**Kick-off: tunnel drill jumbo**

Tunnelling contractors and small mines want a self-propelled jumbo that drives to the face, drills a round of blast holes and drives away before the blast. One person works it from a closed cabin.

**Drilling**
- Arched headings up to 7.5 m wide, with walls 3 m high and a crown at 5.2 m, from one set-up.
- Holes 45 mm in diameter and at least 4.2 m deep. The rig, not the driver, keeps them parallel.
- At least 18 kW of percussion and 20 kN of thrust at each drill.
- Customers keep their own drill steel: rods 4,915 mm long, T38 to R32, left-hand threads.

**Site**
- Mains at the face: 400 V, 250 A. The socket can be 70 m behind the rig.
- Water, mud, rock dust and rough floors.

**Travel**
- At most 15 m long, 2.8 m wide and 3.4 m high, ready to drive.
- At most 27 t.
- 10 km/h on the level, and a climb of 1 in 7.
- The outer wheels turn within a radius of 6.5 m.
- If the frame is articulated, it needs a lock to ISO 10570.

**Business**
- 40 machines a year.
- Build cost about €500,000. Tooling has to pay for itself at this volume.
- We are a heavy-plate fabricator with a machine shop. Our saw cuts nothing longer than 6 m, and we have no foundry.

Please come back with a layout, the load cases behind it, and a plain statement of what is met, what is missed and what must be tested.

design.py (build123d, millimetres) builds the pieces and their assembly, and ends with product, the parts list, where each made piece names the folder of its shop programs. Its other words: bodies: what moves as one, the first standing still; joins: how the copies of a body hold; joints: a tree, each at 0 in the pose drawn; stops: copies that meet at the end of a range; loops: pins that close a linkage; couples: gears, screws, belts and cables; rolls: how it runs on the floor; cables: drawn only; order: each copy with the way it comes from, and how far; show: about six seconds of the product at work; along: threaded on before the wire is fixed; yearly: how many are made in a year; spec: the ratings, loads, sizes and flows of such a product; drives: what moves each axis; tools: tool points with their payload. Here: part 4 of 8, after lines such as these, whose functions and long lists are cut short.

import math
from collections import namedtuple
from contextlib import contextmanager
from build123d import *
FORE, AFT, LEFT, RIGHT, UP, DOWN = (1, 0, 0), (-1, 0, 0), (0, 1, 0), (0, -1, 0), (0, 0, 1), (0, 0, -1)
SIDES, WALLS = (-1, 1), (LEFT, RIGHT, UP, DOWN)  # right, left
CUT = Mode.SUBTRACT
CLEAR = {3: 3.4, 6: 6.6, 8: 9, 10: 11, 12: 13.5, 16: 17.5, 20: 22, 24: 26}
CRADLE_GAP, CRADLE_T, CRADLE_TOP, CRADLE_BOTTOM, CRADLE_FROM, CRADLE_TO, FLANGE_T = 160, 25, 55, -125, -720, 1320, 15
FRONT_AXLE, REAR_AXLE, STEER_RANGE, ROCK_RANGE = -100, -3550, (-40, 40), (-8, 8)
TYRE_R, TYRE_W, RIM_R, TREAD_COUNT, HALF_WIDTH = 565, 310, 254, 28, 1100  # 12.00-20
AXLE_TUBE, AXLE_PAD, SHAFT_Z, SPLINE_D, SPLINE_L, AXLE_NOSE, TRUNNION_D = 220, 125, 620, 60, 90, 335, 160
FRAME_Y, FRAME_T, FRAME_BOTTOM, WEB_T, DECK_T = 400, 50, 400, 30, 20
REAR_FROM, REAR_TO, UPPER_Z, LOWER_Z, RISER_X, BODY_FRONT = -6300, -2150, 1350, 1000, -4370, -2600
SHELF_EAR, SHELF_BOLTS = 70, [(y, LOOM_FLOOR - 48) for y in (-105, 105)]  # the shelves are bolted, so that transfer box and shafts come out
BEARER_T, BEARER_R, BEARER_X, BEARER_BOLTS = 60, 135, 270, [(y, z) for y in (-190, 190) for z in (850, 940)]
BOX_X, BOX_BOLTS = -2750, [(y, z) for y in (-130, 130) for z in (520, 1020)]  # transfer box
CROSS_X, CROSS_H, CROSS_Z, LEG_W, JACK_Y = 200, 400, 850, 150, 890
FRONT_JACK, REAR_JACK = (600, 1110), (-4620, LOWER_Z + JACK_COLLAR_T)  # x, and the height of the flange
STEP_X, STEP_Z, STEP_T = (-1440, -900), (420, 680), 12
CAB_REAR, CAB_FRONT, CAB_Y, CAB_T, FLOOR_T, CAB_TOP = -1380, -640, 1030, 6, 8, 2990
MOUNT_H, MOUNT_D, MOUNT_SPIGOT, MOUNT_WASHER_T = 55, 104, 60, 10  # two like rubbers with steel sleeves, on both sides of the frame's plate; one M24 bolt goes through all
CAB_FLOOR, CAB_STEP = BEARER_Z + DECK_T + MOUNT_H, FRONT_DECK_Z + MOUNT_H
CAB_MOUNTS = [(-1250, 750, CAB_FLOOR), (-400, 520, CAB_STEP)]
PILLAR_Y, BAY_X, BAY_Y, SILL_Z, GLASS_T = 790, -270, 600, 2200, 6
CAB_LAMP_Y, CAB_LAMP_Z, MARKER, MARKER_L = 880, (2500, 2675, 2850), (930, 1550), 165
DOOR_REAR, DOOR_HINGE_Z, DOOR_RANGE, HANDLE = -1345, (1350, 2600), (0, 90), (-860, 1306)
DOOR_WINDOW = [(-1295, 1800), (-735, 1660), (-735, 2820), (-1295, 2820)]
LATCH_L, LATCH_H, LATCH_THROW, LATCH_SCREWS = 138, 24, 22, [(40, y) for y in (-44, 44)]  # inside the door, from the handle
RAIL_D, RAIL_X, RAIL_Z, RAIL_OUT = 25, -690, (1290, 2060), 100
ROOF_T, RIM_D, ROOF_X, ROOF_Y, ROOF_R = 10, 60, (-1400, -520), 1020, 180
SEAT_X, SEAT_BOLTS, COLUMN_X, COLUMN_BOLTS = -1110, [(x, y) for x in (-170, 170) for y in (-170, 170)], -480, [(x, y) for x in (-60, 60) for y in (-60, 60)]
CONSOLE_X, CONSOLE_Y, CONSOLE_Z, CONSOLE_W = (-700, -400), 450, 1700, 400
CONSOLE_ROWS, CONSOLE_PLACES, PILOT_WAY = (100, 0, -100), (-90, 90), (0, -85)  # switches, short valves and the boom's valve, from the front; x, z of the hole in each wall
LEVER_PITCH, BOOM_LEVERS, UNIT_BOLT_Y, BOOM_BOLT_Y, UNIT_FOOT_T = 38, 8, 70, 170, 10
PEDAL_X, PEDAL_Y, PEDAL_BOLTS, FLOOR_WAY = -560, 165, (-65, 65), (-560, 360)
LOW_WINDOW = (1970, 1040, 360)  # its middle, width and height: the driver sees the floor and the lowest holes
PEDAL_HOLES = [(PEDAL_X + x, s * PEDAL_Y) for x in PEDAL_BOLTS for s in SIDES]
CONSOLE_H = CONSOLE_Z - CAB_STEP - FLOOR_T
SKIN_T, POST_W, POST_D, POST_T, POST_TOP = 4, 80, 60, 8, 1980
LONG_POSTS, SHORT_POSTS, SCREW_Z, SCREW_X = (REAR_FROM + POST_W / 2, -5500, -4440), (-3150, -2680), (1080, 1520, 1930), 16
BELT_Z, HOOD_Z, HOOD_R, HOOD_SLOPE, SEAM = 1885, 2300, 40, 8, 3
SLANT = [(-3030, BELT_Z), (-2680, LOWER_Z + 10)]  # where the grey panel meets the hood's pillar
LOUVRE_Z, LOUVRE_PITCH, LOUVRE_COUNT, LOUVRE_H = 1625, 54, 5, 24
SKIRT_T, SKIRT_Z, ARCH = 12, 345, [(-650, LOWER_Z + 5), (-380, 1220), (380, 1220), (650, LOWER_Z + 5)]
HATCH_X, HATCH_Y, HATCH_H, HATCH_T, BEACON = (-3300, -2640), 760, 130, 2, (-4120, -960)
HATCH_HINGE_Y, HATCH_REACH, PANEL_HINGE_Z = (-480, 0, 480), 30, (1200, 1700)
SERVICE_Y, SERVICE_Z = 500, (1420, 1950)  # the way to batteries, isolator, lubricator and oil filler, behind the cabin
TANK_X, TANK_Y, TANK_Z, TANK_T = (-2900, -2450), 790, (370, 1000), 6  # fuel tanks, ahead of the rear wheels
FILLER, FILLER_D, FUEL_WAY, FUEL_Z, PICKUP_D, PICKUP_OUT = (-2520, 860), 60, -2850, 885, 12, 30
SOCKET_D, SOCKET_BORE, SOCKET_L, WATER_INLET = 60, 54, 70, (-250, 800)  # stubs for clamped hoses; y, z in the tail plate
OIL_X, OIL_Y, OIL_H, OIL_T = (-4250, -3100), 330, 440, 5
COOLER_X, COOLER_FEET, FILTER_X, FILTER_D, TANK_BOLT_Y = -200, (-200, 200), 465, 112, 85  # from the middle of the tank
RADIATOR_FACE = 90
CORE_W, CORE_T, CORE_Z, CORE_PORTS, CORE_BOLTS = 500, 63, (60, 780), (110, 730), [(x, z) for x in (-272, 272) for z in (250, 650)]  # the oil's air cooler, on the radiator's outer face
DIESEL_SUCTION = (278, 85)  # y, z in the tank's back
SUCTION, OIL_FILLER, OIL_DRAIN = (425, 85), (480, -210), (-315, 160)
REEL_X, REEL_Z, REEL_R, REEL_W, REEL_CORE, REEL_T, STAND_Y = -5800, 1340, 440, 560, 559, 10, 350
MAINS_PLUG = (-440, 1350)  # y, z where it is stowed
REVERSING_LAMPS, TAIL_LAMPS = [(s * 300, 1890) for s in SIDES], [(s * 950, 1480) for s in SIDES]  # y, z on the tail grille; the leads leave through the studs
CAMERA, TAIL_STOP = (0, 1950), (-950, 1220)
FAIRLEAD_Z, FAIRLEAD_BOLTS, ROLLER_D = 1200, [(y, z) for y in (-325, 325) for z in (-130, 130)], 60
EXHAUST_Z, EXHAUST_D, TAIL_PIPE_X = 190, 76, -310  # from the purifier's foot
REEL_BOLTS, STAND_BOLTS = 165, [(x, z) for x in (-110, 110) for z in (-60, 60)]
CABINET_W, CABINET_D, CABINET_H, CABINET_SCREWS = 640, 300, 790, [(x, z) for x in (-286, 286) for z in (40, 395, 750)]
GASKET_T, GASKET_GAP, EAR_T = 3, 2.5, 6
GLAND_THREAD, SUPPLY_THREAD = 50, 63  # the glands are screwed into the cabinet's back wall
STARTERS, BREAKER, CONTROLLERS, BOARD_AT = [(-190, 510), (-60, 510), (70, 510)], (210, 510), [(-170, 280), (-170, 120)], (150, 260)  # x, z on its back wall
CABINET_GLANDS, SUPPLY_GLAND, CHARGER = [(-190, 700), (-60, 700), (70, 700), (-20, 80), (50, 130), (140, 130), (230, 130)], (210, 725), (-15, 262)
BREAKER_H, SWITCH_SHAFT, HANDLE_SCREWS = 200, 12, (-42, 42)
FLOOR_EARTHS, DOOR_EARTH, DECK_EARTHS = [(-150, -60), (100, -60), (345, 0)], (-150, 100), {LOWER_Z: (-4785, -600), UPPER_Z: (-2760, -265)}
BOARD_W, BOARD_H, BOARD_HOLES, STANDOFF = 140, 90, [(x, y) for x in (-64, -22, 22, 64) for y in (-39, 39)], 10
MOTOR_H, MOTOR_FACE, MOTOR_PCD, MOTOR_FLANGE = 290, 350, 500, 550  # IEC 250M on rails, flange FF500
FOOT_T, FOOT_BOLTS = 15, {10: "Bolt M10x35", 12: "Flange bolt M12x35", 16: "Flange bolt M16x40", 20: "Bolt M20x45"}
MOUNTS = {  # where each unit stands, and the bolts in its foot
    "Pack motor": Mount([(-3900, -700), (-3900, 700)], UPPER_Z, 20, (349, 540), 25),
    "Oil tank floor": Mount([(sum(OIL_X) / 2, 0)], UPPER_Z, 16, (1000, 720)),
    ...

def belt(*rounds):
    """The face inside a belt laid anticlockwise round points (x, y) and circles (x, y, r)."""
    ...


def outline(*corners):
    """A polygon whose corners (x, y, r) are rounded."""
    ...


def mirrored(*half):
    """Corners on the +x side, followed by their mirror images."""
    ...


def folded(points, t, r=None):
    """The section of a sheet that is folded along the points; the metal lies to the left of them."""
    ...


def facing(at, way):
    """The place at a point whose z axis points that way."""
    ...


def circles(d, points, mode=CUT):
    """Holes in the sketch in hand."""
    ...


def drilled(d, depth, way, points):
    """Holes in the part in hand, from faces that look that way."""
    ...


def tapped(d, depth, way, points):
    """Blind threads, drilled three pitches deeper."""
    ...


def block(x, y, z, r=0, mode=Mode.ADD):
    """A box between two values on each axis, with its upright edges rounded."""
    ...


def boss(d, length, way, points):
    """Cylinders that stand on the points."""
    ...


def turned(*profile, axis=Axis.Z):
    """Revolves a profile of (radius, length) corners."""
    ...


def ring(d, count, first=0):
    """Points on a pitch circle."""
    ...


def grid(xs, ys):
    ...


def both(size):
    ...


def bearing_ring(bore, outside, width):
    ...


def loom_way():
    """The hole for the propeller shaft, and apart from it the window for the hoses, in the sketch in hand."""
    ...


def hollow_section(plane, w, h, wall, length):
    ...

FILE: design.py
# ---------------------------------------------------------------- cabin
def make_cab_mount():
    """One of a pair: its foot stands on z = 0, and its spigot goes half way through the frame's plate."""
    r, way = MOUNT_D / 2, CLEAR[24] / 2
    with BuildPart() as p:
        turned((way, -DECK_T / 2), (MOUNT_SPIGOT / 2, -DECK_T / 2), (MOUNT_SPIGOT / 2, 0), (r, 0), (r, 5), (r - 6, 12), (r - 6, MOUNT_H - 12), (r, MOUNT_H - 5), (r, MOUNT_H), (way, MOUNT_H))
    return p.part


def make_mount_washer():
    """Far wider than the frame's hole: it holds the cabin even if the rubbers fail. Another doubles the floor."""
    with BuildPart() as p:
        with BuildSketch():
            Circle(MOUNT_D / 2 - 2)
            Circle(CLEAR[24] / 2, mode=CUT)
        extrude(amount=MOUNT_WASHER_T)
    return p.part


def make_cab_floor():
    with BuildPart() as p:
        with BuildSketch(Plane.XZ):
            add(folded([(CAB_REAR, CAB_FLOOR), (-830, CAB_FLOOR), (-730, CAB_STEP), (BAY_X, CAB_STEP)], FLOOR_T))
        extrude(amount=CAB_Y - 1, both=True)
        with BuildSketch(Plane.XY.offset(CAB_STEP)):
            for s in SIDES:
                add(outline((CAB_FRONT, s * CAB_Y), (CAB_FRONT, s * (PILLAR_Y + 10)), (BAY_X, s * (BAY_Y + 10)), (BAY_X, s * CAB_Y)))
        extrude(amount=FLOOR_T, mode=CUT)
        drilled(CLEAR[24], FLOOR_T, DOWN, [(x, s * y, z) for x, y, z in CAB_MOUNTS for s in SIDES])
        drilled(CLEAR[10], FLOOR_T, DOWN, [(SEAT_X + x, y, CAB_FLOOR) for x, y in SEAT_BOLTS] + [(COLUMN_X + x, y, CAB_STEP) for x, y in COLUMN_BOLTS] + [(x, y, CAB_STEP) for x, y in PEDAL_HOLES])
        drilled(70, FLOOR_T, DOWN, [(FLOOR_WAY[0], s * FLOOR_WAY[1], CAB_STEP) for s in SIDES] + [(-620, 0, CAB_STEP)])  # looms, steering and brake hoses
    return p.part


def make_cab_back():
    low = CAB_FLOOR + FLOOR_T
    with BuildPart() as p:
        with BuildSketch(Plane.XY.offset(low)):
            add(folded([(CAB_REAR + 90, CAB_Y), (CAB_REAR, CAB_Y), (CAB_REAR, -CAB_Y), (CAB_REAR + 90, -CAB_Y)], CAB_T))
        extrude(amount=CAB_TOP - low)
        with BuildSketch(Plane.YZ.offset(CAB_REAR)):
            with Locations((0, 2460)):
                RectangleRounded(1500, 700, 60)
        extrude(amount=CAB_T, mode=CUT)
    return p.part


def make_rear_pane():
    with BuildPart() as p:
        with BuildSketch(Plane.YZ):
            RectangleRounded(1550, 750, 80)
        extrude(amount=-GLASS_T)
    return p.part


def make_cab_pillar():
    with BuildPart() as p:
        with BuildSketch():
            add(folded([(CAB_FRONT, PILLAR_Y), (CAB_FRONT, CAB_Y), (CAB_FRONT - 75, CAB_Y)], CAB_T))
        extrude(amount=(CAB_TOP - CAB_STEP - FLOOR_T) / 2, both=True)
        drilled(24, CAB_T, FORE, [(CAB_FRONT, PILLAR_Y + 40, 0)])  # leads of the lamps
    return p.part


BAY = [(CAB_FRONT + 4, -PILLAR_Y + 2), (BAY_X, -BAY_Y), (BAY_X, BAY_Y), (CAB_FRONT + 4, PILLAR_Y - 2)]
SCREEN_FOOT, SCREEN_RISE = (BAY_X - 4, 0, SILL_Z + CAB_T), CAB_TOP - SILL_Z - CAB_T
SCREEN_LEAN = math.atan2(BAY_X - CAB_FRONT - 10, SCREEN_RISE)
SCREEN_L = (SCREEN_RISE - CAB_T * math.sin(SCREEN_LEAN)) / math.cos(SCREEN_LEAN)
QUARTER = Vector(BAY[2]) - Vector(BAY[3])


def make_cab_bay():
    low = CAB_STEP + FLOOR_T
    with BuildPart() as p:
        with BuildSketch(Plane.XY.offset(low)):
            add(folded(BAY, CAB_T))
        extrude(amount=SILL_Z - low)
        drilled(110, CAB_T, FORE, [(BAY_X, s * 130, 1670) for s in SIDES])  # pilot hoses
        with BuildSketch(Plane.YZ.offset(BAY_X)):
            with Locations((0, LOW_WINDOW[0])):
                RectangleRounded(*LOW_WINDOW[1:], 50)
        extrude(amount=-CAB_T, mode=CUT)
    return p.part


def make_lower_pane():
    with BuildPart() as p:
        with BuildSketch(Plane.YZ):
            RectangleRounded(LOW_WINDOW[1] + 50, LOW_WINDOW[2] + 50, 70)
        extrude(amount=GLASS_T)
    return p.part

def make_cab_sill():
    with BuildPart() as p:
        with BuildSketch():
            add(outline(*BAY, (CAB_FRONT + 4, PILLAR_Y - 90), (BAY_X - 70, BAY_Y - 50, 40), (BAY_X - 70, 50 - BAY_Y, 40), (CAB_FRONT + 4, 90 - PILLAR_Y)))
        extrude(amount=CAB_T)
    return p.part


def screen_outline(margin, r):
    return outline(*mirrored((BAY_Y - 14 - margin, margin, r), (PILLAR_Y - 18 - 1.3 * margin, SCREEN_L - margin, r)))


def make_screen_frame():
    with BuildPart() as p:
        with BuildSketch(Plane.YZ):
            add(screen_outline(0, 5))
            add(screen_outline(55, 40), mode=CUT)
        extrude(amount=CAB_T)
    return p.part


def make_windscreen():
    with BuildPart() as p:
        with BuildSketch(Plane.YZ.offset(CAB_T)):
            add(screen_outline(32, 55))
        extrude(amount=GLASS_T)
    return p.part


def quarter_outline(margin, r):
    return outline((margin, margin, r), (QUARTER.length - 12 - 1.65 * margin, margin, r), (margin, SCREEN_RISE - 15 - 4.1 * margin, r))


def make_quarter_frame():
    with BuildPart() as p:
        with BuildSketch(Plane.XZ):
            add(quarter_outline(0, 3))
            add(quarter_outline(45, 15), mode=CUT)
        extrude(amount=CAB_T / 2, both=True)
    return p.part


def make_quarter_pane():
    with BuildPart() as p:
        with BuildSketch(Plane.XZ):
            add(quarter_outline(25, 20))
        extrude(amount=GLASS_T / 2, both=True)
    return p.part


def roof_plate(margin, t):
    with BuildPart() as p:
        block((ROOF_X[0] - margin, ROOF_X[1] + margin), both(ROOF_Y + margin), (0, t), ROOF_R + margin)
    return p.part


def make_cab_ceiling():
    with BuildPart() as p:
        block((CAB_REAR - 30, ROOF_X[1] + 10), both(CAB_Y + 15), (0, ROOF_T), 90)
    return p.part


def make_cab_roof():
    return roof_plate(6, ROOF_T)


def make_roof_rim():
    """Half of the hoop between ceiling and roof."""
    with BuildPart() as p:
        with BuildLine() as path:
            FilletPolyline((ROOF_X[0], 0.5), (ROOF_X[0], ROOF_Y), (ROOF_X[1], ROOF_Y), (ROOF_X[1], 0.5), radius=ROOF_R)
        with BuildSketch(Plane((ROOF_X[0], 0.5, 0), z_dir=LEFT)):
            Circle(RIM_D / 2)
            Circle(RIM_D / 2 - 5, mode=CUT)
        sweep(path=path.line)
    return p.part


def make_lamp_plate():
    with BuildPart() as p:
        with BuildSketch(Plane.YZ):
            RectangleRounded(170, 520, 15)
            circles(10, [(0, z - CAB_LAMP_Z[1]) for z in CAB_LAMP_Z])
        extrude(amount=FLANGE_T)
    return p.part


def make_marker_box():
    return hollow_section(Plane.YZ, 160, 200, 5, MARKER_L)


def make_marker_face():
    with BuildPart() as p:
        with BuildSketch(Plane.YZ):
            RectangleRounded(160, 200, 10)
            Circle(5, mode=CUT)
        extrude(amount=STEP_T)
    return p.part


def make_marker_lamp():
    with BuildPart() as p:
        turned((0, -12), (5, -12), (5, 0), (36, 0), (36, 22, 12), (0, 22))
    return p.part


def door_window(grow, r):
    return outline(*[(x + grow * dx, z + grow * dz, r) for (x, z), (dx, dz) in zip(DOOR_WINDOW, ((-1, -1), (1, -1), (1, 1), (-1, 1)))])


def make_cab_door():
    with BuildPart() as p:
        with BuildSketch(Plane.XZ):
            add(outline((DOOR_REAR, CAB_FLOOR + 5, 15), (-830, CAB_FLOOR + 5, 30), (CAB_FRONT - 15, 1200, 40), (CAB_FRONT - 15, CAB_TOP - 15, 20), (DOOR_REAR, CAB_TOP - 15, 20)))
            add(door_window(-10, 30), mode=CUT)
            circles(CLEAR[10], [HANDLE])
            circles(6, [(HANDLE[0] + x, HANDLE[1] + z) for x, z in LATCH_SCREWS])
        extrude(amount=CAB_T / 2, both=True)
    return p.part


def make_window_seal():
    with BuildPart() as p:
        with BuildSketch(Plane.XZ):
            add(door_window(18, 50))
            add(door_window(-14, 28), mode=CUT)
        extrude(amount=1.5, both=True)
    return p.part


def make_door_pane():
    with BuildPart() as p:
        with BuildSketch(Plane.XZ):
            add(door_window(6, 40))
        extrude(amount=GLASS_T / 2, both=True)
    return p.part


def make_door_handle():
    """Its push button draws the bolt through the hollow stud."""
    with BuildPart() as p:
        block(both(28), both(28), (0, 8), 10)
        boss(24, 40, UP, [(0, 0, 0)])
        block((-130, 16), both(13), (28, 44), 10)
        boss(10, 18, DOWN, [(0, 0, 0)])
    return p.part


def make_latch_case():
    with BuildPart() as p:
        block((-40, LATCH_L), both(30), (0, LATCH_H), 6)
        block((26, 54), both(55), (0, EAR_T), 6)
        block((40, LATCH_L), both(12.1), (6.4, 20.1), mode=CUT)
        block((92 - LATCH_THROW, 112), both(6.1), (20, LATCH_H), mode=CUT)
        drilled(10, 15, DOWN, [(0, 0, 0)])
        drilled(CLEAR[6], EAR_T, UP, [(x, y, EAR_T) for x, y in LATCH_SCREWS])
    return p.part


def make_latch_bolt():
    """Springs out behind the pillar's flange; its knob opens the door from inside."""
    tip = LATCH_L + LATCH_THROW - 1
    with BuildPart() as p:
        with BuildSketch(Plane.XZ):
            add(outline((70, 6.5), (tip, 6.5), (tip - 18, 20), (70, 20)))
        extrude(amount=12, both=True)
        block((92, 112), both(6), (20, 50))
    return p.part


def make_hand_rail():
    with BuildPart() as p:
        with BuildLine(Plane.YZ) as path:
            half = (RAIL_Z[1] - RAIL_Z[0]) / 2
            FilletPolyline((0, -half), (RAIL_OUT, -half), (RAIL_OUT, half), (0, half), radius=2 * RAIL_D)
        with BuildSketch(Plane((0, 0, -half), z_dir=LEFT)):
            Circle(RAIL_D / 2)
            Circle(RAIL_D / 2 - 2.5, mode=CUT)
        sweep(path=path.line)
    return p.part


def make_hinge_leaf():
    """Weld-on hinge with a stop at 90 degrees; the wall lies on y = -14."""
    with BuildPart() as p:
        for s in SIDES:
            boss(24, 30, (0, 0, s), [(0, 0, s * 30.2)])
            block((-16, 6), (-14, 26), (s * 30.2, s * 90))
        block((-16, -6), (14, 26), both(60))
        boss(12, 100, UP, [(0, 0, -50)])
    return p.part


def hinge_knuckle(reach, low):
    with BuildPart() as p:
        Cylinder(12, 60)
        block((0, reach), (-8, 6), both(30))
        block((14, reach), (low, 6), both(30))
        Cylinder(6.05, 60, mode=CUT)
    return p.part


def make_hinge_knuckle():
    return hinge_knuckle(40, -8)


def make_panel_knuckle():
    """Cranked, for a flush door."""
    return hinge_knuckle(40, -14)


def make_hatch_knuckle():
    return hinge_knuckle(HATCH_REACH, -8)


def make_seat():
    with BuildPart() as p:
        block(both(195), both(195), (0, FOOT_T), 20)
        block(both(130), both(130), (FOOT_T, 520), 30)
        with BuildSketch(Plane.XZ):
            add(outline((-170, 520, 20), (240, 520, 40), (250, 640, 45), (-100, 620, 50), (-150, 1260, 40), (-245, 1250, 40)))
        extrude(amount=145, both=True)
        with BuildSketch(Plane.XZ):
            add(outline((-120, 530, 20), (140, 530, 20), (140, 630, 30), (-120, 630, 20)))
        extrude(amount=240, both=True)
        drilled(CLEAR[10], FOOT_T, UP, [(x, y, FOOT_T) for x, y in SEAT_BOLTS])
    return p.part


def make_steering_column():
    lean = Vector(-0.34, 0, 0.94)
    with BuildPart() as p:
        block(both(80), both(80), (0, FOOT_T), 12)
        boss(90, 160, UP, [(0, 0, 0)])  # orbital valve
        boss(44, 500, lean, [(0, 0, 130)])
        with Locations(facing(lean * 495 + (0, 0, 130), lean)):
            Torus(160, 15)
            Box(320, 30, 12)
        drilled(CLEAR[10], FOOT_T, UP, [(x, y, FOOT_T) for x, y in COLUMN_BOLTS])
    return p.part


def make_console():
    with BuildPart() as p:
        with BuildSketch(Plane.YZ):
            add(folded([(CONSOLE_W / 2, -CONSOLE_H), (CONSOLE_W / 2, 0), (-CONSOLE_W / 2, 0)], FLOOR_T))
        extrude(amount=(CONSOLE_X[1] - CONSOLE_X[0]) / 2, both=True)
        drilled(8, FLOOR_T, UP, [(x, y + dy, 0) for x, y in grid(CONSOLE_ROWS[:2], CONSOLE_PLACES) for dy in both(UNIT_BOLT_Y)] + [(CONSOLE_ROWS[2], y, 0) for y in both(BOOM_BOLT_Y)])
        drilled(44, FLOOR_T, UP, [(x, y, 0) for x, y in grid(CONSOLE_ROWS, CONSOLE_PLACES)])  # hoses and leads come from below
        drilled(80, FLOOR_T, LEFT, [(PILOT_WAY[0], CONSOLE_W / 2, PILOT_WAY[1])])
    return p.part


def make_console_side():
    with BuildPart() as p:
        block(both((CONSOLE_X[1] - CONSOLE_X[0]) / 2), (0, FLOOR_T), (-CONSOLE_H, -FLOOR_T))
        drilled(80, FLOOR_T, RIGHT, [(PILOT_WAY[0], 0, PILOT_WAY[1])])
    return p.part


def console_foot(half, bolt=UNIT_BOLT_Y):
    """The foot of what stands on a console, in the part in hand."""
    block(both(half), both(bolt + 15), (0, UNIT_FOOT_T), 8)
    drilled(CLEAR[8], UNIT_FOOT_T, UP, [(0, y, UNIT_FOOT_T) for y in both(bolt)])


def pilot_valve(levers, bolt):
    ys = [LEVER_PITCH * (k - (levers - 1) / 2) for k in range(levers)]
    with BuildPart() as p:
        console_foot(42, bolt)
        block(both(36), both(bolt - 15), (UNIT_FOOT_T, 60), 8)
        boss(10, 130, UP, [(0, y, 60) for y in ys])
        boss(26, 45, UP, [(0, y, 170) for y in ys])
    return p.part


def make_lever_valve():
    return pilot_valve(3, UNIT_BOLT_Y)


def make_boom_lever_valve():
    return pilot_valve(BOOM_LEVERS, BOOM_BOLT_Y)


def make_switch_panel():
    with BuildPart() as p:
        console_foot(42)
        block(both(42), both(55), (UNIT_FOOT_T, 90), 8)
        boss(18, 12, UP, [(18, y, 90) for y in (-39, -13, 13, 39)])  # lamps, the two packs, water and air
        boss(24, 18, UP, [(-18, y, 90) for y in both(36)])  # key, parking brake
        boss(12, 70, UP, [(-18, 0, 90)])  # forward and reverse
    return p.part


def make_boom_controller():
    with BuildPart() as p:
        console_foot(42)
        block(both(42), both(55), (UNIT_FOOT_T, 60), 8)
        boss(22, 12, UP, [(0, y, 60) for y in both(25)])  # parallel holding on or off, for each boom
    return p.part


def pedal(half):
    with BuildPart() as p:
        block(both(PEDAL_BOLTS[1] + 18), both(45), (0, FOOT_T), 10)
        block(both(40), both(35), (FOOT_T, 60), 8)
        with BuildSketch(Plane.XZ):
            add(belt((-35, 55, 7), (40, 185, 7)))
        extrude(amount=half, both=True)
        drilled(CLEAR[10], FOOT_T, UP, [(x, 0, FOOT_T) for x in PEDAL_BOLTS])
    return p.part


def make_brake_pedal():
    return pedal(50)


def make_drive_pedal():
    return pedal(38)


def make_display():
    with BuildPart() as p:
        console_foot(30)
        block(both(12), both(30), (UNIT_FOOT_T, 70))
        block((-20, 15), both(56), (60, 210), 6)
    return p.part


def make_stop_station():
    with BuildPart() as p:
        console_foot(36)
        block(both(36), both(38), (UNIT_FOOT_T, 62), 8)
    return p.part


def make_stop_button():
    with BuildPart() as p:
        turned((0, 62), (14, 62), (14, 82), (20, 82), (20, 96, 8), (0, 96))
    return p.part


# ---------------------------------------------------------------- rear frame
def foot_holes(name):
    return sorted(set(grid(*(both(size / 2) for size in MOUNTS[name].holes))))


def deck_holes(deck):
    """Tapped holes for all that stands on a deck, in the sketch in hand."""
    for name, mount in MOUNTS.items():
        if mount.deck == deck:
            circles(mount.bolt, [(x + dx, y + dy) for x, y in mount.at for dx, dy in foot_holes(name)])
    circles(8, [DECK_EARTHS[deck]])


def make_rear_side():
    rock = math.radians(ROCK_RANGE[1])
    stop = round(SHAFT_Z + (TYRE_R + AXLE_TUBE / 2 - SHAFT_Z) / math.cos(rock) + (FRAME_Y + FRAME_T) * math.tan(rock) + 0.1, 1)  # the axle's tube meets it
    with BuildPart() as p:
        with BuildSketch(Plane.XZ):
            add(outline((REAR_FROM + WEB_T, 640), (-5000, FRAME_BOTTOM, 300), (REAR_AXLE - 260, FRAME_BOTTOM, 60), (REAR_AXLE - 180, stop, 50), (REAR_AXLE + 180, stop, 50), (REAR_AXLE + 260, FRAME_BOTTOM, 60),
                        (REAR_TO, FRAME_BOTTOM), (REAR_TO, 1070), (-2400, 1070, 100), (BODY_FRONT - 10, UPPER_Z - DECK_T), (RISER_X + 5, UPPER_Z - DECK_T), (RISER_X + 5, LOWER_Z - DECK_T, 4), (REAR_FROM + WEB_T, LOWER_Z - DECK_T)))
            circles(120, [(FUEL_WAY, FUEL_Z)])  # suction line
        extrude(amount=FRAME_T / 2, both=True)
    return p.part


def make_rear_bulkhead():
    with BuildPart() as p:
        with BuildSketch(Plane.YZ):
            add(outline(*mirrored((FRAME_Y + FRAME_T + 15, 315, 30), (FRAME_Y + FRAME_T + 15, 1090, 30))))
            loom_way()
        extrude(amount=FRAME_T)
        tapped(8, 22, AFT, [(0, y, z) for y, z in SHELF_BOLTS])
    return p.part


def make_gearbox_web():
    with BuildPart() as p:
        with BuildSketch(Plane.YZ):
            add(outline(*mirrored((FRAME_Y, FRAME_BOTTOM + 20), (FRAME_Y, 1120))))
            circles(160, [(0, SHAFT_Z)])
            circles(CLEAR[20], BOX_BOLTS)
        extrude(amount=-WEB_T)
    return p.part


def make_axle_web():
    with BuildPart() as p:
        with BuildSketch(Plane.YZ):
            add(outline(*mirrored((FRAME_Y, 780), (FRAME_Y, UPPER_Z - DECK_T))))
            circles(CLEAR[24], BEARER_BOLTS)
            with Locations((0, 1170)):
                RectangleRounded(600, 180, 60, mode=CUT)  # hose way
        extrude(amount=WEB_T / 2, both=True)
    return p.part


def make_tail_plate():
    with BuildPart() as p:
        with BuildSketch(Plane.YZ):
            add(outline(*mirrored((HALF_WIDTH - SKIRT_T, 600), (HALF_WIDTH - SKIRT_T, LOWER_Z - DECK_T))))
            circles(70, [(s * 650, 720) for s in SIDES])  # towing eyes
            circles(SOCKET_BORE, [WATER_INLET])
        extrude(amount=WEB_T)
    return p.part


def make_upper_deck():
    with BuildPart() as p:
        with BuildSketch():
            with Locations(((RISER_X + BODY_FRONT - 10) / 2, 0)):
                Rectangle(BODY_FRONT - 10 - RISER_X, 2 * (HALF_WIDTH - SKIN_T - 2))
            deck_holes(UPPER_Z)
            circles(140, [(-2985, s * 310) for s in SIDES])  # hose ways
            circles(70, [(sum(OIL_X) / 2 + OIL_DRAIN[0], OIL_DRAIN[1])])
        extrude(amount=-DECK_T)
    return p.part


def make_lower_deck():
    w = HALF_WIDTH - SKIN_T
    with BuildPart() as p:
        with BuildSketch():
            add(outline(*[(x, y, *r) for y, x, *r in mirrored((w, REAR_FROM), (w, RISER_X), (STAND_Y - 10, RISER_X), (STAND_Y - 10, REAR_FROM + 50, 30))]))
            deck_holes(LOWER_Z)
            with Locations(*[(REAR_JACK[0], s * JACK_Y) for s in SIDES]):
                RectangleRounded(LEG_W + 0.1, LEG_W + 0.1, 20, mode=CUT)
        extrude(amount=-DECK_T)
    return p.part


def make_wheel_well():
    with BuildPart() as p:
        with BuildSketch(Plane.YZ):
            add(outline((FRAME_Y + FRAME_T, FRAME_BOTTOM), (HALF_WIDTH - SKIRT_T, SKIRT_Z), (HALF_WIDTH - SKIRT_T, UPPER_Z - DECK_T), (FRAME_Y + FRAME_T, UPPER_Z - DECK_T)))
        extrude(amount=DECK_T / 2, both=True)
    return p.part


def make_deck_bracket():
    y, z = FRAME_Y + FRAME_T, UPPER_Z - DECK_T
    with BuildPart() as p:
        with BuildSketch(Plane.YZ):
            add(outline((y, 720), (y + 70, 720, 20), (880, 1150, 40), (880, z), (y, z)))
        extrude(amount=DECK_T / 2, both=True)
    return p.part


def make_rear_skirt():
    top = LOWER_Z - DECK_T
    with BuildPart() as p:
        with BuildSketch(Plane.XZ):
            add(outline((REAR_FROM, top), (REAR_FROM, 590, 20), (LONG_POSTS[1] - SEAM, 440), (LONG_POSTS[1] - SEAM, top)))
        extrude(amount=SKIRT_T / 2, both=True)
    return p.part


def make_side_skirt():
    top, front = LOWER_Z - DECK_T, REAR_AXLE + ARCH[0][0] - 30
    with BuildPart() as p:
        with BuildSketch(Plane.XZ):
            add(outline((LONG_POSTS[1] + SEAM, top), (LONG_POSTS[1] + SEAM, 440), (-5000, SKIRT_Z, 200), (front, SKIRT_Z, 30), (front, top)))
            with Locations((-4940, 500)):
                RectangleRounded(220, 170, 20, mode=CUT)  # foot hold
            with Locations((front - 75, 590)):
                SlotOverall(280, 60, rotation=90, mode=CUT)  # for a lashing hook
        extrude(amount=SKIRT_T / 2, both=True)
    return p.part


def make_tank_bearer():
    return hollow_section(Plane.ZX, 250, 350, 8, TANK_Y - TANK_T - FRAME_Y - FRAME_T)


def make_fuel_shell():
    w = (TANK_X[1] - TANK_X[0]) / 2
    with BuildPart() as p:
        with BuildSketch():
            add(folded([(w, TANK_Y), (w, HALF_WIDTH), (-w, HALF_WIDTH), (-w, TANK_Y)], TANK_T, 5 * TANK_T))
        extrude(amount=(TANK_Z[1] - TANK_Z[0]) / 2 - TANK_T, both=True)
    return p.part


def make_fuel_wall():
    with BuildPart() as p:
        with BuildSketch(Plane.XZ):
            Rectangle(TANK_X[1] - TANK_X[0], TANK_Z[1] - TANK_Z[0])
            circles(PICKUP_D + 0.4, [(FUEL_WAY - sum(TANK_X) / 2, FUEL_Z - sum(TANK_Z) / 2)])
        extrude(amount=TANK_T / 2, both=True)
    return p.part


def fuel_end(filler):
    w = (TANK_X[1] - TANK_X[0]) / 2 - 2
    with BuildPart() as p:
        with BuildSketch():
            add(outline(*mirrored((w, TANK_Y), (w, HALF_WIDTH - 2, 6 * TANK_T - 2))))
            if filler:
                circles(FILLER_D, [(FILLER[0] - sum(TANK_X) / 2, FILLER[1])])
        extrude(amount=TANK_T / 2, both=True)
    return p.part


def make_fuel_floor():
    return fuel_end(False)


def make_fuel_top():
    return fuel_end(True)


PICKUP = (PICKUP_OUT + 60, FUEL_Z - TANK_Z[0] - 30, 3 * PICKUP_D)  # its two legs, and the radius between them


def make_pickup_tube():
    """Draws the fuel from near the floor."""
    reach, drop, radius = PICKUP
    with BuildPart() as p:
        with BuildLine(Plane.YZ) as path:
            FilletPolyline((0, 0), (reach, 0), (reach, -drop), radius=radius)
        with BuildSketch(Plane((0, 0, 0), z_dir=LEFT)):
            Circle(PICKUP_D / 2)
            Circle(PICKUP_D / 2 - 1.5, mode=CUT)
        sweep(path=path.line)
    return p.part


def make_hose_socket():
    return bearing_ring(SOCKET_BORE, SOCKET_D, SOCKET_L)


def make_filler():
    """Neck and cap."""
    r = FILLER_D / 2
    with BuildPart() as p:
        turned((r, 0), (r + 5, 0), (r + 5, 18), (r + 11, 18), (r + 11, 42, 8), (0, 42), (0, 30), (r, 30))
    return p.part


# ---------------------------------------------------------------- covers
def post(foot):
    with BuildPart() as p:
        add(hollow_section(Plane.XY, POST_W, POST_D, POST_T, POST_TOP - foot))
        drilled(8, POST_T, LEFT, [(x, POST_D / 2, z - foot) for x, z in grid(both(SCREW_X), SCREW_Z) if z > foot])
    return p.part


def make_long_post():
    return post(LOWER_Z)


def make_short_post():
    return post(UPPER_Z)


def louvres(start, end, first=LOUVRE_Z):
    with Locations(*[((start + end) / 2, first + k * LOUVRE_PITCH) for k in range(LOUVRE_COUNT)]):
        SlotOverall(end - start, LOUVRE_H, mode=CUT)


PANEL_SCREWS = {
    "Rear panel": grid((LONG_POSTS[0] + SCREW_X, LONG_POSTS[1] - SCREW_X), SCREW_Z[:2]),
    "Arch panel": grid([LONG_POSTS[2] + SCREW_X], SCREW_Z[:2]) + [(SHORT_POSTS[0] + SCREW_X, SCREW_Z[1])],
    "Rear hood": grid((LONG_POSTS[0] + SCREW_X, LONG_POSTS[1] + SCREW_X, LONG_POSTS[2] - SCREW_X), SCREW_Z[2:]),
    "Front hood": grid((LONG_POSTS[2] + SCREW_X, SHORT_POSTS[0] - SCREW_X), SCREW_Z[2:]) + grid([SHORT_POSTS[1] - SCREW_X], SCREW_Z[1:]),
}
PANEL_LOCK, STUD_L = (-5030, 1295), 18


def side_panel(start, end):
    """In the sketch in hand."""
    add(outline((start, LOWER_Z + 5, 6), (end, LOWER_Z + 5, 6), (end, BELT_Z - 2 * SEAM, 6), (start, BELT_Z - 2 * SEAM, 6)))
    louvres(start + 35, end - 35)


def make_rear_panel():
    with BuildPart() as p:
        with BuildSketch(Plane.XZ):
            side_panel(REAR_FROM, LONG_POSTS[1] - SEAM)
            circles(CLEAR[8], PANEL_SCREWS["Rear panel"])
        extrude(amount=SKIN_T / 2, both=True)
    return p.part


def make_middle_panel():
    """The service door: the main switch stands behind the right one."""
    with BuildPart() as p:
        with BuildSketch(Plane.XZ):
            side_panel(LONG_POSTS[1] + SEAM, LONG_POSTS[2] - SEAM)
            circles(CLEAR[10], [PANEL_LOCK])
            circles(6, [(PANEL_LOCK[0] + y, PANEL_LOCK[1] - x) for x, y in LATCH_SCREWS])
        extrude(amount=SKIN_T / 2, both=True)
    return p.part


def make_latch_keeper():
    """The door shuts against it, and the bolt springs out behind it."""
    with BuildPart() as p:
        with BuildSketch(Plane.XZ):
            add(outline(*mirrored((70, LOWER_Z), (30, PANEL_LOCK[1] - LATCH_L - 3, 8))))
        extrude(amount=CAB_T / 2, both=True)
    return p.part


def make_arch_panel():
    start = LONG_POSTS[2] + SEAM
    with BuildPart() as p:
        with BuildSketch(Plane.XZ):
            add(outline((start, LOWER_Z + 5, 6), *[(REAR_AXLE + x, z, 25) for x, z in ARCH], (SLANT[1][0] - 2 * SEAM, LOWER_Z + 5, 6), (SLANT[0][0] - 2 * SEAM, BELT_Z - 2 * SEAM, 6), (start, BELT_Z - 2 * SEAM, 6)))
            louvres(start + 35, SHORT_POSTS[0] - 570)
            louvres(SHORT_POSTS[0] - 545, SLANT[0][0] - 30)
            circles(CLEAR[8], PANEL_SCREWS["Arch panel"])
        extrude(amount=SKIN_T / 2, both=True)
    return p.part


def make_panel_handle():
    """Its paddle draws the bolt through the hollow stud."""
    with BuildPart() as p:
        block(both(60), both(90), (0, 12), 14)
        block(both(42), both(70), (5, 12), 8, CUT)
        block(both(42), both(12), (5, 12))
        block(both(54), both(84), (0, 3), 8, CUT)
        boss(10, STUD_L + 3, DOWN, [(0, 0, 3)])
    return p.part


def hood_section(drop):
    return folded([(HALF_WIDTH, -drop), (HALF_WIDTH, 0), (-HALF_WIDTH, 0), (-HALF_WIDTH, -drop)], SKIN_T, HOOD_R)


def make_front_hood():
    start, end = LONG_POSTS[2] + SEAM, BODY_FRONT - SKIN_T
    with BuildPart() as p:
        with BuildSketch(Plane.YZ.shift_origin((0, 0, HOOD_Z)).offset(start)):
            add(hood_section(HOOD_Z - SLANT[1][1]))
        extrude(amount=end - start)
        with BuildSketch(Plane.XZ):
            add(outline((start - 1, BELT_Z), (*SLANT[0], 10), SLANT[1], (start - 1, SLANT[1][1])))
            circles(CLEAR[8], PANEL_SCREWS["Front hood"], Mode.ADD)
        extrude(amount=HALF_WIDTH, both=True, mode=CUT)
        drilled(CLEAR[10], SKIN_T, UP, [(*BEACON, HOOD_Z)])
        block((HATCH_X[0] + 15, HATCH_X[1] - 80), both(HATCH_Y - 150), (HOOD_Z - SKIN_T, HOOD_Z), 40, CUT)  # warm air and the filter's element come out under the hatch
    return p.part


def make_rear_hood():
    end, slope = LONG_POSTS[2] - SEAM, math.radians(HOOD_SLOPE)
    crown = Plane((end - 10, 0, HOOD_Z), x_dir=LEFT, z_dir=(math.cos(slope), 0, math.sin(slope)))
    with BuildPart() as p:
        with BuildSketch(crown):
            add(hood_section(500))
        extrude(amount=(REAR_FROM - end) / math.cos(slope))
        with BuildSketch(Plane.XZ):
            add(outline((REAR_FROM - 100, BELT_Z), (end, BELT_Z), (end, HOOD_Z), (end + 200, HOOD_Z), (end + 200, LOWER_Z), (REAR_FROM - 100, LOWER_Z)))
            circles(CLEAR[8], PANEL_SCREWS["Rear hood"], Mode.ADD)
            with Locations(*[Location((-5080, 1965 + 42 * k), HOOD_SLOPE) for k in range(4)]):
                SlotOverall(620, 20)
        extrude(amount=HALF_WIDTH, both=True, mode=CUT)
    return p.part


STOP_AT = (985, 1220)  # y, z of the stop button on the hood's face


def make_hood_face():
    with BuildPart() as p:
        with BuildSketch(Plane.YZ):
            add(outline(*mirrored((600, UPPER_Z + 5), (600, 2130, 15), (870, 2050, 15), (870, SLANT[1][1]), (HALF_WIDTH, SLANT[1][1]), (HALF_WIDTH, HOOD_Z, HOOD_R + SKIN_T))))
            with Locations(*[(s * 990, 1935) for s in SIDES]):
                with GridLocations(56, 55, 3, 11):
                    Rectangle(34, 38, mode=CUT)
            with Locations((0, sum(SERVICE_Z) / 2)):
                RectangleRounded(2 * SERVICE_Y, SERVICE_Z[1] - SERVICE_Z[0], 60, mode=CUT)
            circles(CLEAR[8], [(STOP_AT[0], STOP_AT[1] + z) for z in both(70)])
        extrude(amount=-SKIN_T)
    return p.part


HATCH = [(HATCH_Y, 0), (HATCH_Y, 45), (HATCH_Y - 130, HATCH_H), (130 - HATCH_Y, HATCH_H), (-HATCH_Y, 45), (-HATCH_Y, 0)]


def make_hatch():
    with BuildPart() as p:
        with BuildSketch(Plane.YZ):
            add(folded(HATCH, HATCH_T))
        extrude(amount=HATCH_X[1] - HATCH_X[0])
    return p.part


def make_hatch_end():
    with BuildPart() as p:
        with BuildSketch(Plane.YZ):
            add(outline(HATCH[0], *[(*c, 3 * HATCH_T) for c in HATCH[1:-1]], HATCH[-1]))
            with Locations(*grid(range(-480, 481, 240), (52, 76, 100))):
                SlotOverall(200, 10, mode=CUT)  # vents
        extrude(amount=HATCH_T / 2, both=True)
    return p.part


def make_tail_grille():
    with BuildPart() as p:
        with BuildSketch(Plane.YZ):
            add(outline(*mirrored((HALF_WIDTH - 6, LOWER_Z - DECK_T), (HALF_WIDTH - 6, 2026, 45))))
            for s in SIDES:
                louvres(s * 720 - 270, s * 720 + 270)
            with Locations((0, FAIRLEAD_Z)):
                RectangleRounded(REEL_W, 200, 20, mode=CUT)  # the trailing cable leaves here
            circles(CLEAR[10], [MAINS_PLUG, CAMERA, *TAIL_LAMPS, *((y, FAIRLEAD_Z + z) for y, z in FAIRLEAD_BOLTS)])
            circles(CLEAR[8], [(TAIL_STOP[0], TAIL_STOP[1] + z) for z in both(70)])
            circles(16, [*REVERSING_LAMPS, TAIL_STOP])  # leads
            circles(EXHAUST_D + 44, [(MOUNTS["Exhaust purifier"].at[0][1], LOWER_Z + EXHAUST_Z)])
        extrude(amount=-SKIN_T)
    return p.part


def make_fairlead():
    w, h = REEL_W / 2 + 10, 110
    with BuildPart() as p:
        block((-FOOT_T, 0), both(w + 60), both(h + 45))
        block((-130, 0), both(w + 10), both(h + 10))
        block((-130, 0), both(w), both(h), mode=CUT)
        boss(ROLLER_D, 2 * w + 4, LEFT, [(-34, -w - 2, z) for z in both(h - 34)])
        boss(ROLLER_D, 2 * h + 4, UP, [(-97, y, -h - 2) for y in both(w - 34)])
        drilled(CLEAR[10], FOOT_T, FORE, [(0, y, z) for y, z in FAIRLEAD_BOLTS])
    return p.part


def make_beacon():
    with BuildPart() as p:
        turned((0, -STUD_L), (5, -STUD_L), (5, 0), (55, 0), (55, 35), (44, 40), (40, 170, 30), (0, 170))
    return p.part


def make_tail_lamp():
    with BuildPart() as p:
        block(both(55), both(100), (0, 35), 20)
        boss(80, 5, UP, [(0, y, 35) for y in both(48)])
        boss(10, STUD_L, DOWN, [(0, 0, 0)])
    return p.part


def make_camera():
    with BuildPart() as p:
        block(both(30), both(35), (0, 60), 10)
        boss(32, 8, UP, [(0, 0, 60)])
        boss(10, STUD_L, DOWN, [(0, 0, 0)])
    return p.part


# ---------------------------------------------------------------- machinery
def unit_foot(name, margin=25):
    """The drilled foot plate of a unit, in the part in hand."""
    mount = MOUNTS[name]
    block(*(both(max(size / 2 + margin, 70)) for size in mount.holes), (0, mount.foot), 12)
    drilled(CLEAR[mount.bolt], mount.foot, UP, [(x, y, mount.foot) for x, y in foot_holes(name)])


MOTOR_BOLTS = ring(MOTOR_PCD, 8, 22.5)


def make_pack_motor():
    with BuildPart() as p:
        with BuildSketch(Plane.YZ.shift_origin((0, 0, MOTOR_H)).offset(-280)):
            Circle(215)
            with PolarLocations(225, 32):
                Rectangle(36, 8)
        extrude(amount=560)
        boss(490, 160, AFT, [(-280, 0, MOTOR_H)])  # fan cowl
        boss(400, 50, FORE, [(280, 0, MOTOR_H)])
        boss(MOTOR_FLANGE, 22, AFT, [(MOTOR_FACE, 0, MOTOR_H)])
        block(both(200), both(235), (FOOT_T, 60))
        block(both(200), both(150), (60, 150))
        block((20, 260), both(130), (MOTOR_H + 160, MOTOR_H + 360), 15)  # terminal box
        unit_foot("Pack motor", 30)
        drilled(16, 22, FORE, [(MOTOR_FACE, y, MOTOR_H + z) for y, z in MOTOR_BOLTS])
    return p.part


def make_pack_pumps():
    """Bell housing, percussion pump and rotation pump, along +x."""
    with BuildPart() as p:
        turned((0, 0), (MOTOR_FLANGE / 2, 0), (MOTOR_FLANGE / 2, 20), (215, 20), (120, 190), (0, 190), axis=Axis.X)
        block((190, 410), both(105), (-110, 130), 25)
        block((250, 350), both(50), (-240, -110), 10)  # suction elbow
        block((410, 510), both(65), both(70), 20)
        drilled(CLEAR[16], 20, FORE, [(20, y, z) for y, z in MOTOR_BOLTS])
    return p.part


def make_oil_tank_floor():
    with BuildPart() as p:
        with BuildSketch():
            RectangleRounded(OIL_X[1] - OIL_X[0] + 40, 2 * OIL_Y + 120, 20)
            circles(CLEAR[16], foot_holes("Oil tank floor"))
            circles(24, [OIL_DRAIN])
        extrude(amount=FOOT_T)
    return p.part


def make_oil_tank_shell():
    with BuildPart() as p:
        with BuildSketch(Plane.YZ):
            add(folded([(OIL_Y, 0), (OIL_Y, OIL_H), (-OIL_Y, OIL_H), (-OIL_Y, 0)], OIL_T))
        extrude(amount=(OIL_X[1] - OIL_X[0]) / 2 - OIL_T, both=True)
        drilled(FILTER_D, OIL_T, UP, [(FILTER_X, 0, OIL_H)])
        drilled(FILLER_D, OIL_T, UP, [(*OIL_FILLER, OIL_H)])
        drilled(SOCKET_BORE, 2 * OIL_Y, LEFT, [(SUCTION[0], OIL_Y, SUCTION[1])])
    return p.part


def make_tank_pad():
    """Welded on, so that no bolt goes into the oil."""
    with BuildPart() as p:
        block(both(20), both(TANK_BOLT_Y + 20), (0, FOOT_T), 5)
        drilled(8, FOOT_T, UP, [(0, y, FOOT_T) for y in both(TANK_BOLT_Y)])
    return p.part


def make_filter_flange():
    with BuildPart() as p:
        add(bearing_ring(FILTER_D, 2 * TANK_BOLT_Y + 40, FOOT_T))
        drilled(8, FOOT_T, UP, [(0, y, FOOT_T) for y in both(TANK_BOLT_Y)])
    return p.part


def oil_tank_end(socket):
    with BuildPart() as p:
        with BuildSketch(Plane.YZ):
            add(outline(*mirrored((OIL_Y, 0), (OIL_Y, OIL_H, 3 * OIL_T))))
            if socket:
                circles(SOCKET_BORE, [DIESEL_SUCTION])
        extrude(amount=OIL_T / 2, both=True)
    return p.part


def make_oil_tank_end():
    return oil_tank_end(False)


def make_oil_tank_back():
    return oil_tank_end(True)


def make_oil_cooler():
    with BuildPart() as p:
        for x in COOLER_FEET:
            block((x - 20, x + 20), both(100), (0, FOOT_T))
            block((x - 20, x + 20), both(45), (FOOT_T, 70))
        boss(140, 620, FORE, [(-310, 0, 100)])
        drilled(CLEAR[8], FOOT_T, UP, [(x, y, FOOT_T) for x, y in grid(COOLER_FEET, both(TANK_BOLT_Y))])
    return p.part


def make_return_filter():
    with BuildPart() as p:
        turned((0, -280), (55, -280), (55, 0), (100, 0), (100, FOOT_T), (66, FOOT_T), (66, 90, 15), (0, 90))
        drilled(CLEAR[8], FOOT_T, UP, [(0, y, FOOT_T) for y in both(TANK_BOLT_Y)])
    return p.part


def make_air_receiver():
    with BuildPart() as p:
        turned((0, FOOT_T), (140, FOOT_T), (140, 160), (125, 175), (125, 680, 80), (0, 680))
        unit_foot("Air receiver")
    return p.part


def make_water_pump():
    with BuildPart() as p:
        turned((0, FOOT_T), (110, FOOT_T), (110, 110), (75, 120), (75, 330), (130, 345), (130, 690, 40), (0, 690))
        unit_foot("Water pump")
    return p.part


def make_battery():
    with BuildPart() as p:
        block(both(172), both(88), (FOOT_T, 235), 8)
        boss(18, 20, UP, [(x, 50, 235) for x in both(135)])
        unit_foot("Battery", 15)
    return p.part


def make_battery_switch():
    with BuildPart() as p:
        block(both(75), both(60), (FOOT_T, 130), 10)
        boss(40, 25, UP, [(40, 0, 130)])
        block((32, 48), both(40), (145, 175), 4)
        unit_foot("Battery switch", 15)
    return p.part


EARTH_HOLE = 8.4  # hole in the palm
EARTH_B = 16  # palm width
EARTH_T = 2.4  # palm thickness
EARTH_L = 39  # length overall
EARTH_TUBE = 10.6  # tube diameter
EARTH_INNER = 8.2  # tube bore
EARTH_BARREL = 15  # tube length for the crimp


def make_earth_lug():
    end = EARTH_L - EARTH_B / 2
    with BuildPart() as lug:
        with BuildSketch():
            Circle(EARTH_B / 2)
            with Locations((EARTH_B / 4, 0)):
                Rectangle(EARTH_B / 2 + 0.2, EARTH_B)
            Circle(EARTH_HOLE / 2, mode=Mode.SUBTRACT)
        extrude(amount=EARTH_T)
        with BuildSketch(Plane.YZ.offset(EARTH_B / 2)):  # the flat palm opens into the tube
            with Locations((0, EARTH_T / 2)):
                RectangleRounded(EARTH_B, EARTH_T, 0.2 * EARTH_T)
        with BuildSketch(Plane.YZ.offset(end - EARTH_BARREL)):
            with Locations((0, EARTH_TUBE / 2)):
                RectangleRounded(EARTH_TUBE, EARTH_TUBE, EARTH_TUBE / 2 - 0.02)  # as good as round
        loft()
        with BuildSketch(Plane.YZ.offset(end - EARTH_BARREL)):
            with Locations((0, EARTH_TUBE / 2)):
                Circle(EARTH_TUBE / 2)
        extrude(amount=EARTH_BARREL)
        with BuildSketch(Plane.YZ.offset(end)):
            with Locations((0, EARTH_TUBE / 2)):
                Circle(EARTH_INNER / 2)
        extrude(amount=-EARTH_BARREL, mode=Mode.SUBTRACT)
        with Locations((end - EARTH_BARREL + 1.3, 0, EARTH_TUBE)):
            Cylinder(0.8, EARTH_TUBE, mode=Mode.SUBTRACT)  # to see that the wire is home
    return lug.part

def make_lubricator():
    with BuildPart() as p:
        turned((0, FOOT_T), (68, FOOT_T), (68, 320, 15), (30, 320), (30, 380), (0, 380))
        unit_foot("Lubricator", 15)
    return p.part


def make_diesel_engine():
    """The flywheel end looks forward, with the drive pump on it."""
    with BuildPart() as p:
        block(both(370), both(210), (-80, 420), 30)
        block((-330, 300), both(170), (-300, -80), 40)  # sump
        block(both(350), both(140), (420, 620), 40)
        boss(450, 100, FORE, [(370, 0, 90)])
        boss(220, 300, FORE, [(470, 0, 90)])  # drive pump
        block((90, 120), (200, 345), (90, 230))  # side power take-off
        boss(130, 210, FORE, [(120, 278, 160)])  # working and charge pumps
        boss(220, 450, FORE, [(-330, -290, 560)])  # air filter
        block((-200, 0), (-260, -120), (440, 540))
        boss(190, 190, FORE, [(-100, 290, 430)])  # turbocharger
        boss(150, 200, FORE, [(-370, -260, 170)])  # alternator
        for x, y in foot_holes("Diesel engine"):
            block((x - 45, x + 45), (math.copysign(200, y), y + math.copysign(35, y)), (0, FOOT_T))
            block((x - 8, x + 8), (math.copysign(200, y), y - math.copysign(45, y)), (FOOT_T, 75))
        drilled(CLEAR[16], FOOT_T, UP, [(x, y, FOOT_T) for x, y in foot_holes("Diesel engine")])
    return p.part


def make_radiator():
    with BuildPart() as p:
        block(both(310), (-20, RADIATOR_FACE), (FOOT_T, 790), 15)
        boss(480, 70, RIGHT, [(0, -20, 410)])
        boss(140, 140, RIGHT, [(0, -20, 410)])
        unit_foot("Radiator")
        tapped(10, 32, LEFT, [(x, RADIATOR_FACE, z) for x, z in CORE_BOLTS])
    return p.part


def make_air_oil_cooler():
    """Stands in the stream of the radiator's fan; its back lies on y = 0, and its ports look forward."""
    with BuildPart() as p:
        block(both(CORE_W / 2), (0, CORE_T), CORE_Z, 8)
        for x, z in CORE_BOLTS:
            block((math.copysign(CORE_W / 2 - 10, x), x + math.copysign(18, x)), (0, EAR_T), (z - 25, z + 25))
        drilled(CLEAR[10], EAR_T, LEFT, [(x, EAR_T, z) for x, z in CORE_BOLTS])
        boss(44, 25, FORE, [(CORE_W / 2 - 5, CORE_T / 2, z) for z in CORE_PORTS])
    return p.part


def make_compressor():
    with BuildPart() as p:
        boss(260, 330, FORE, [(-250, 0, 160)])
        block((-180, 20), both(70), (FOOT_T, 60))
        block((80, 250), both(100), (FOOT_T, 380), 25)
        unit_foot("Compressor")
    return p.part


def make_exhaust_purifier():
    with BuildPart() as p:
        boss(250, 600, FORE, [(-300, 0, EXHAUST_Z)])
        boss(EXHAUST_D, 60, AFT, [(-300, 0, EXHAUST_Z)])
        drilled(EXHAUST_D - 4, 100, AFT, [(-360, 0, EXHAUST_Z)])
        for x in both(140):
            block((x - 15, x + 15), both(80), (FOOT_T, 110))
        unit_foot("Exhaust purifier")
    return p.part


def make_tail_pipe():
    """Pushed over the purifier's outlet, with its band clamp; it blows backward and down."""
    r = EXHAUST_D / 2
    with BuildPart() as p:
        with BuildLine(Plane.XZ) as path:
            FilletPolyline((0, 0), (-150, 0), (-200, -50), radius=120)
        with BuildSketch(Plane.YZ):
            Circle(r + 1.5)
            Circle(r, mode=CUT)
        sweep(path=path.line)
        turned((r + 1, -8), (r + 5, -8), (r + 5, -38), (r + 1, -38), axis=Axis.X)
    return p.part


def make_carrier_valve():
    with BuildPart() as p:
        block(both(75), both(60), (FOOT_T, 150), 8)
        unit_foot("Carrier valve", 15)
    return p.part


def make_reel_stand():
    low = LOWER_Z - REEL_Z
    with BuildPart() as p:
        with BuildSketch(Plane.XZ):
            add(outline(*mirrored((230, low), (145, 95, 20), (72, 95), (72, -72, 70))))
            circles(12, STAND_BOLTS)
        extrude(amount=DECK_T / 2, both=True)
    return p.part


def make_reel_flange():
    with BuildPart() as p:
        with BuildSketch():
            Circle(REEL_R)
            Circle(30, mode=CUT)
            circles(10, ring(REEL_BOLTS, 4, 45))
            circles(130, ring(380, 6))
        extrude(amount=REEL_T)
    return p.part


def make_reel_drum():
    with BuildPart() as p:
        with BuildSketch():
            Circle(REEL_CORE / 2)
            Circle(REEL_CORE / 2 - 6, mode=CUT)
        extrude(amount=REEL_W / 2, both=True)
        drilled(50, 20, LEFT, [(0, REEL_CORE / 2, 0)])  # the cable's inner end
    return p.part


def make_trailing_cable():
    with BuildPart() as p:
        turned((REEL_CORE / 2, -REEL_W / 2), (REEL_R - 25, -REEL_W / 2, 20), (REEL_R - 25, REEL_W / 2, 20), (REEL_CORE / 2, REEL_W / 2))
    return p.part


def make_mains_plug():
    """In its stowing socket, whose stud points down."""
    with BuildPart() as p:
        block(both(50), both(50), (0, 30), 10)
        boss(10, STUD_L, DOWN, [(0, 0, 0)])
        boss(110, 170, LEFT, [(0, -60, 75)])
        boss(70, 70, RIGHT, [(0, -60, 75)])
    return p.part


def reel_unit(d, length):
    """The fixed part of what carries one end of the reel; the stand's outer face lies on z = 0."""
    with BuildPart() as p:
        block(both(132), both(82), (0, FOOT_T), 12)
        turned((40.05, -DECK_T), (70, -DECK_T), (70, FOOT_T), (d / 2, FOOT_T), (d / 2, length, 15), (0, length), (0, 81), (51, 81), (51, 49.9), (40.05, 49.9))
        drilled(80.1, FOOT_T, UP, [(0, 0, FOOT_T)])
        drilled(CLEAR[12], FOOT_T, UP, [(x, y, FOOT_T) for x, y in STAND_BOLTS])
    return p.part


def reel_spindle():
    face = REEL_W / 2 + REEL_T - STAND_Y - DECK_T
    with BuildPart() as p:
        turned((0, face), (95, face), (95, face + FOOT_T), (40, face + FOOT_T), (40, 50), (50, 50), (50, 80), (0, 80))
        drilled(CLEAR[10], FOOT_T, UP, [(x, y, face + FOOT_T) for x, y in ring(REEL_BOLTS, 4, 45)])
    return p.part


def make_reel_motor():
    return reel_unit(150, 230)


def make_reel_motor_shaft():
    return reel_spindle()


def make_slip_ring_case():
    return reel_unit(200, 250)


def make_slip_ring_rotor():
    return reel_spindle()


def make_cabinet_floor():
    with BuildPart() as p:
        with BuildSketch():
            RectangleRounded(CABINET_W + 100, CABINET_D, 12)
            circles(CLEAR[12], foot_holes("Cabinet floor"))
            circles(8, FLOOR_EARTHS)
        extrude(amount=FOOT_T)
    return p.part


def make_cabinet_shell():
    """Open towards -y. Its walls shed the switchgear's heat."""
    w, d = CABINET_W / 2, CABINET_D / 2
    with BuildPart() as p:
        with BuildSketch():
            add(folded([(w - 50, -d), (w, -d), (w, d), (-w, d), (-w, -d), (50 - w, -d)], CAB_T))
        extrude(amount=CABINET_H)
        drilled(8, CAB_T, RIGHT, [(x, -d, z) for x, z in CABINET_SCREWS])
        drilled(6, CAB_T, LEFT, [(x, d, z + dz) for x, z in (*STARTERS, BREAKER, CHARGER) for dz in both(85)] + [(x + dx, d, z) for x, z in CONTROLLERS for dx in both(85)])
        drilled(3, CAB_T, LEFT, [(BOARD_AT[0] + x, d, BOARD_AT[1] + z) for x, z in BOARD_HOLES])
        drilled(GLAND_THREAD, CAB_T, LEFT, [(x, d, z) for x, z in CABINET_GLANDS])
        drilled(SUPPLY_THREAD, CAB_T, LEFT, [(SUPPLY_GLAND[0], d, SUPPLY_GLAND[1])])
    return p.part


def make_cabinet_top():
    with BuildPart() as p:
        block(both(CABINET_W / 2), both(CABINET_D / 2), (0, ROOF_T), 3 * CAB_T)
    return p.part


def door_plate(t, gasket):
    """Reaches over the edges of the cabinet's floor and top."""
    w = CABINET_W / 2 - 3 * CAB_T
    with BuildPart() as p:
        with BuildSketch(Plane.XZ):
            add(outline(*mirrored((w, 2 - FOOT_T, 6), (w, CABINET_H + ROOF_T, 6))))
            circles(CLEAR[8], CABINET_SCREWS)
            if gasket:
                add(outline(*mirrored((CABINET_W / 2 - 50, 0, 6), (CABINET_W / 2 - 50, CABINET_H, 6))), mode=CUT)
            else:
                circles(CLEAR[8], [DOOR_EARTH])
                circles(30, [BREAKER])
                circles(6, [(BREAKER[0], BREAKER[1] + z) for z in HANDLE_SCREWS])
        extrude(amount=t)
    return p.part


def make_cabinet_door():
    return door_plate(CAB_T, False)


def make_cabinet_gasket():
    return door_plate(GASKET_T, True)


def cable_gland(d, cable):
    r = d / 2
    with BuildPart() as p:
        with BuildSketch():
            RegularPolygon(r + 2.5, 6, major_radius=False)
        extrude(amount=9.4)
        turned((0, -15), (r, -15), (r, 12), (r + 2.5, 12), (r + 2.5, 39, 7), (0, 39))
        drilled(cable + 0.2, 54, UP, [(0, 0, 39)])
    return p.part


def make_cable_gland():
    return cable_gland(GLAND_THREAD, 35)
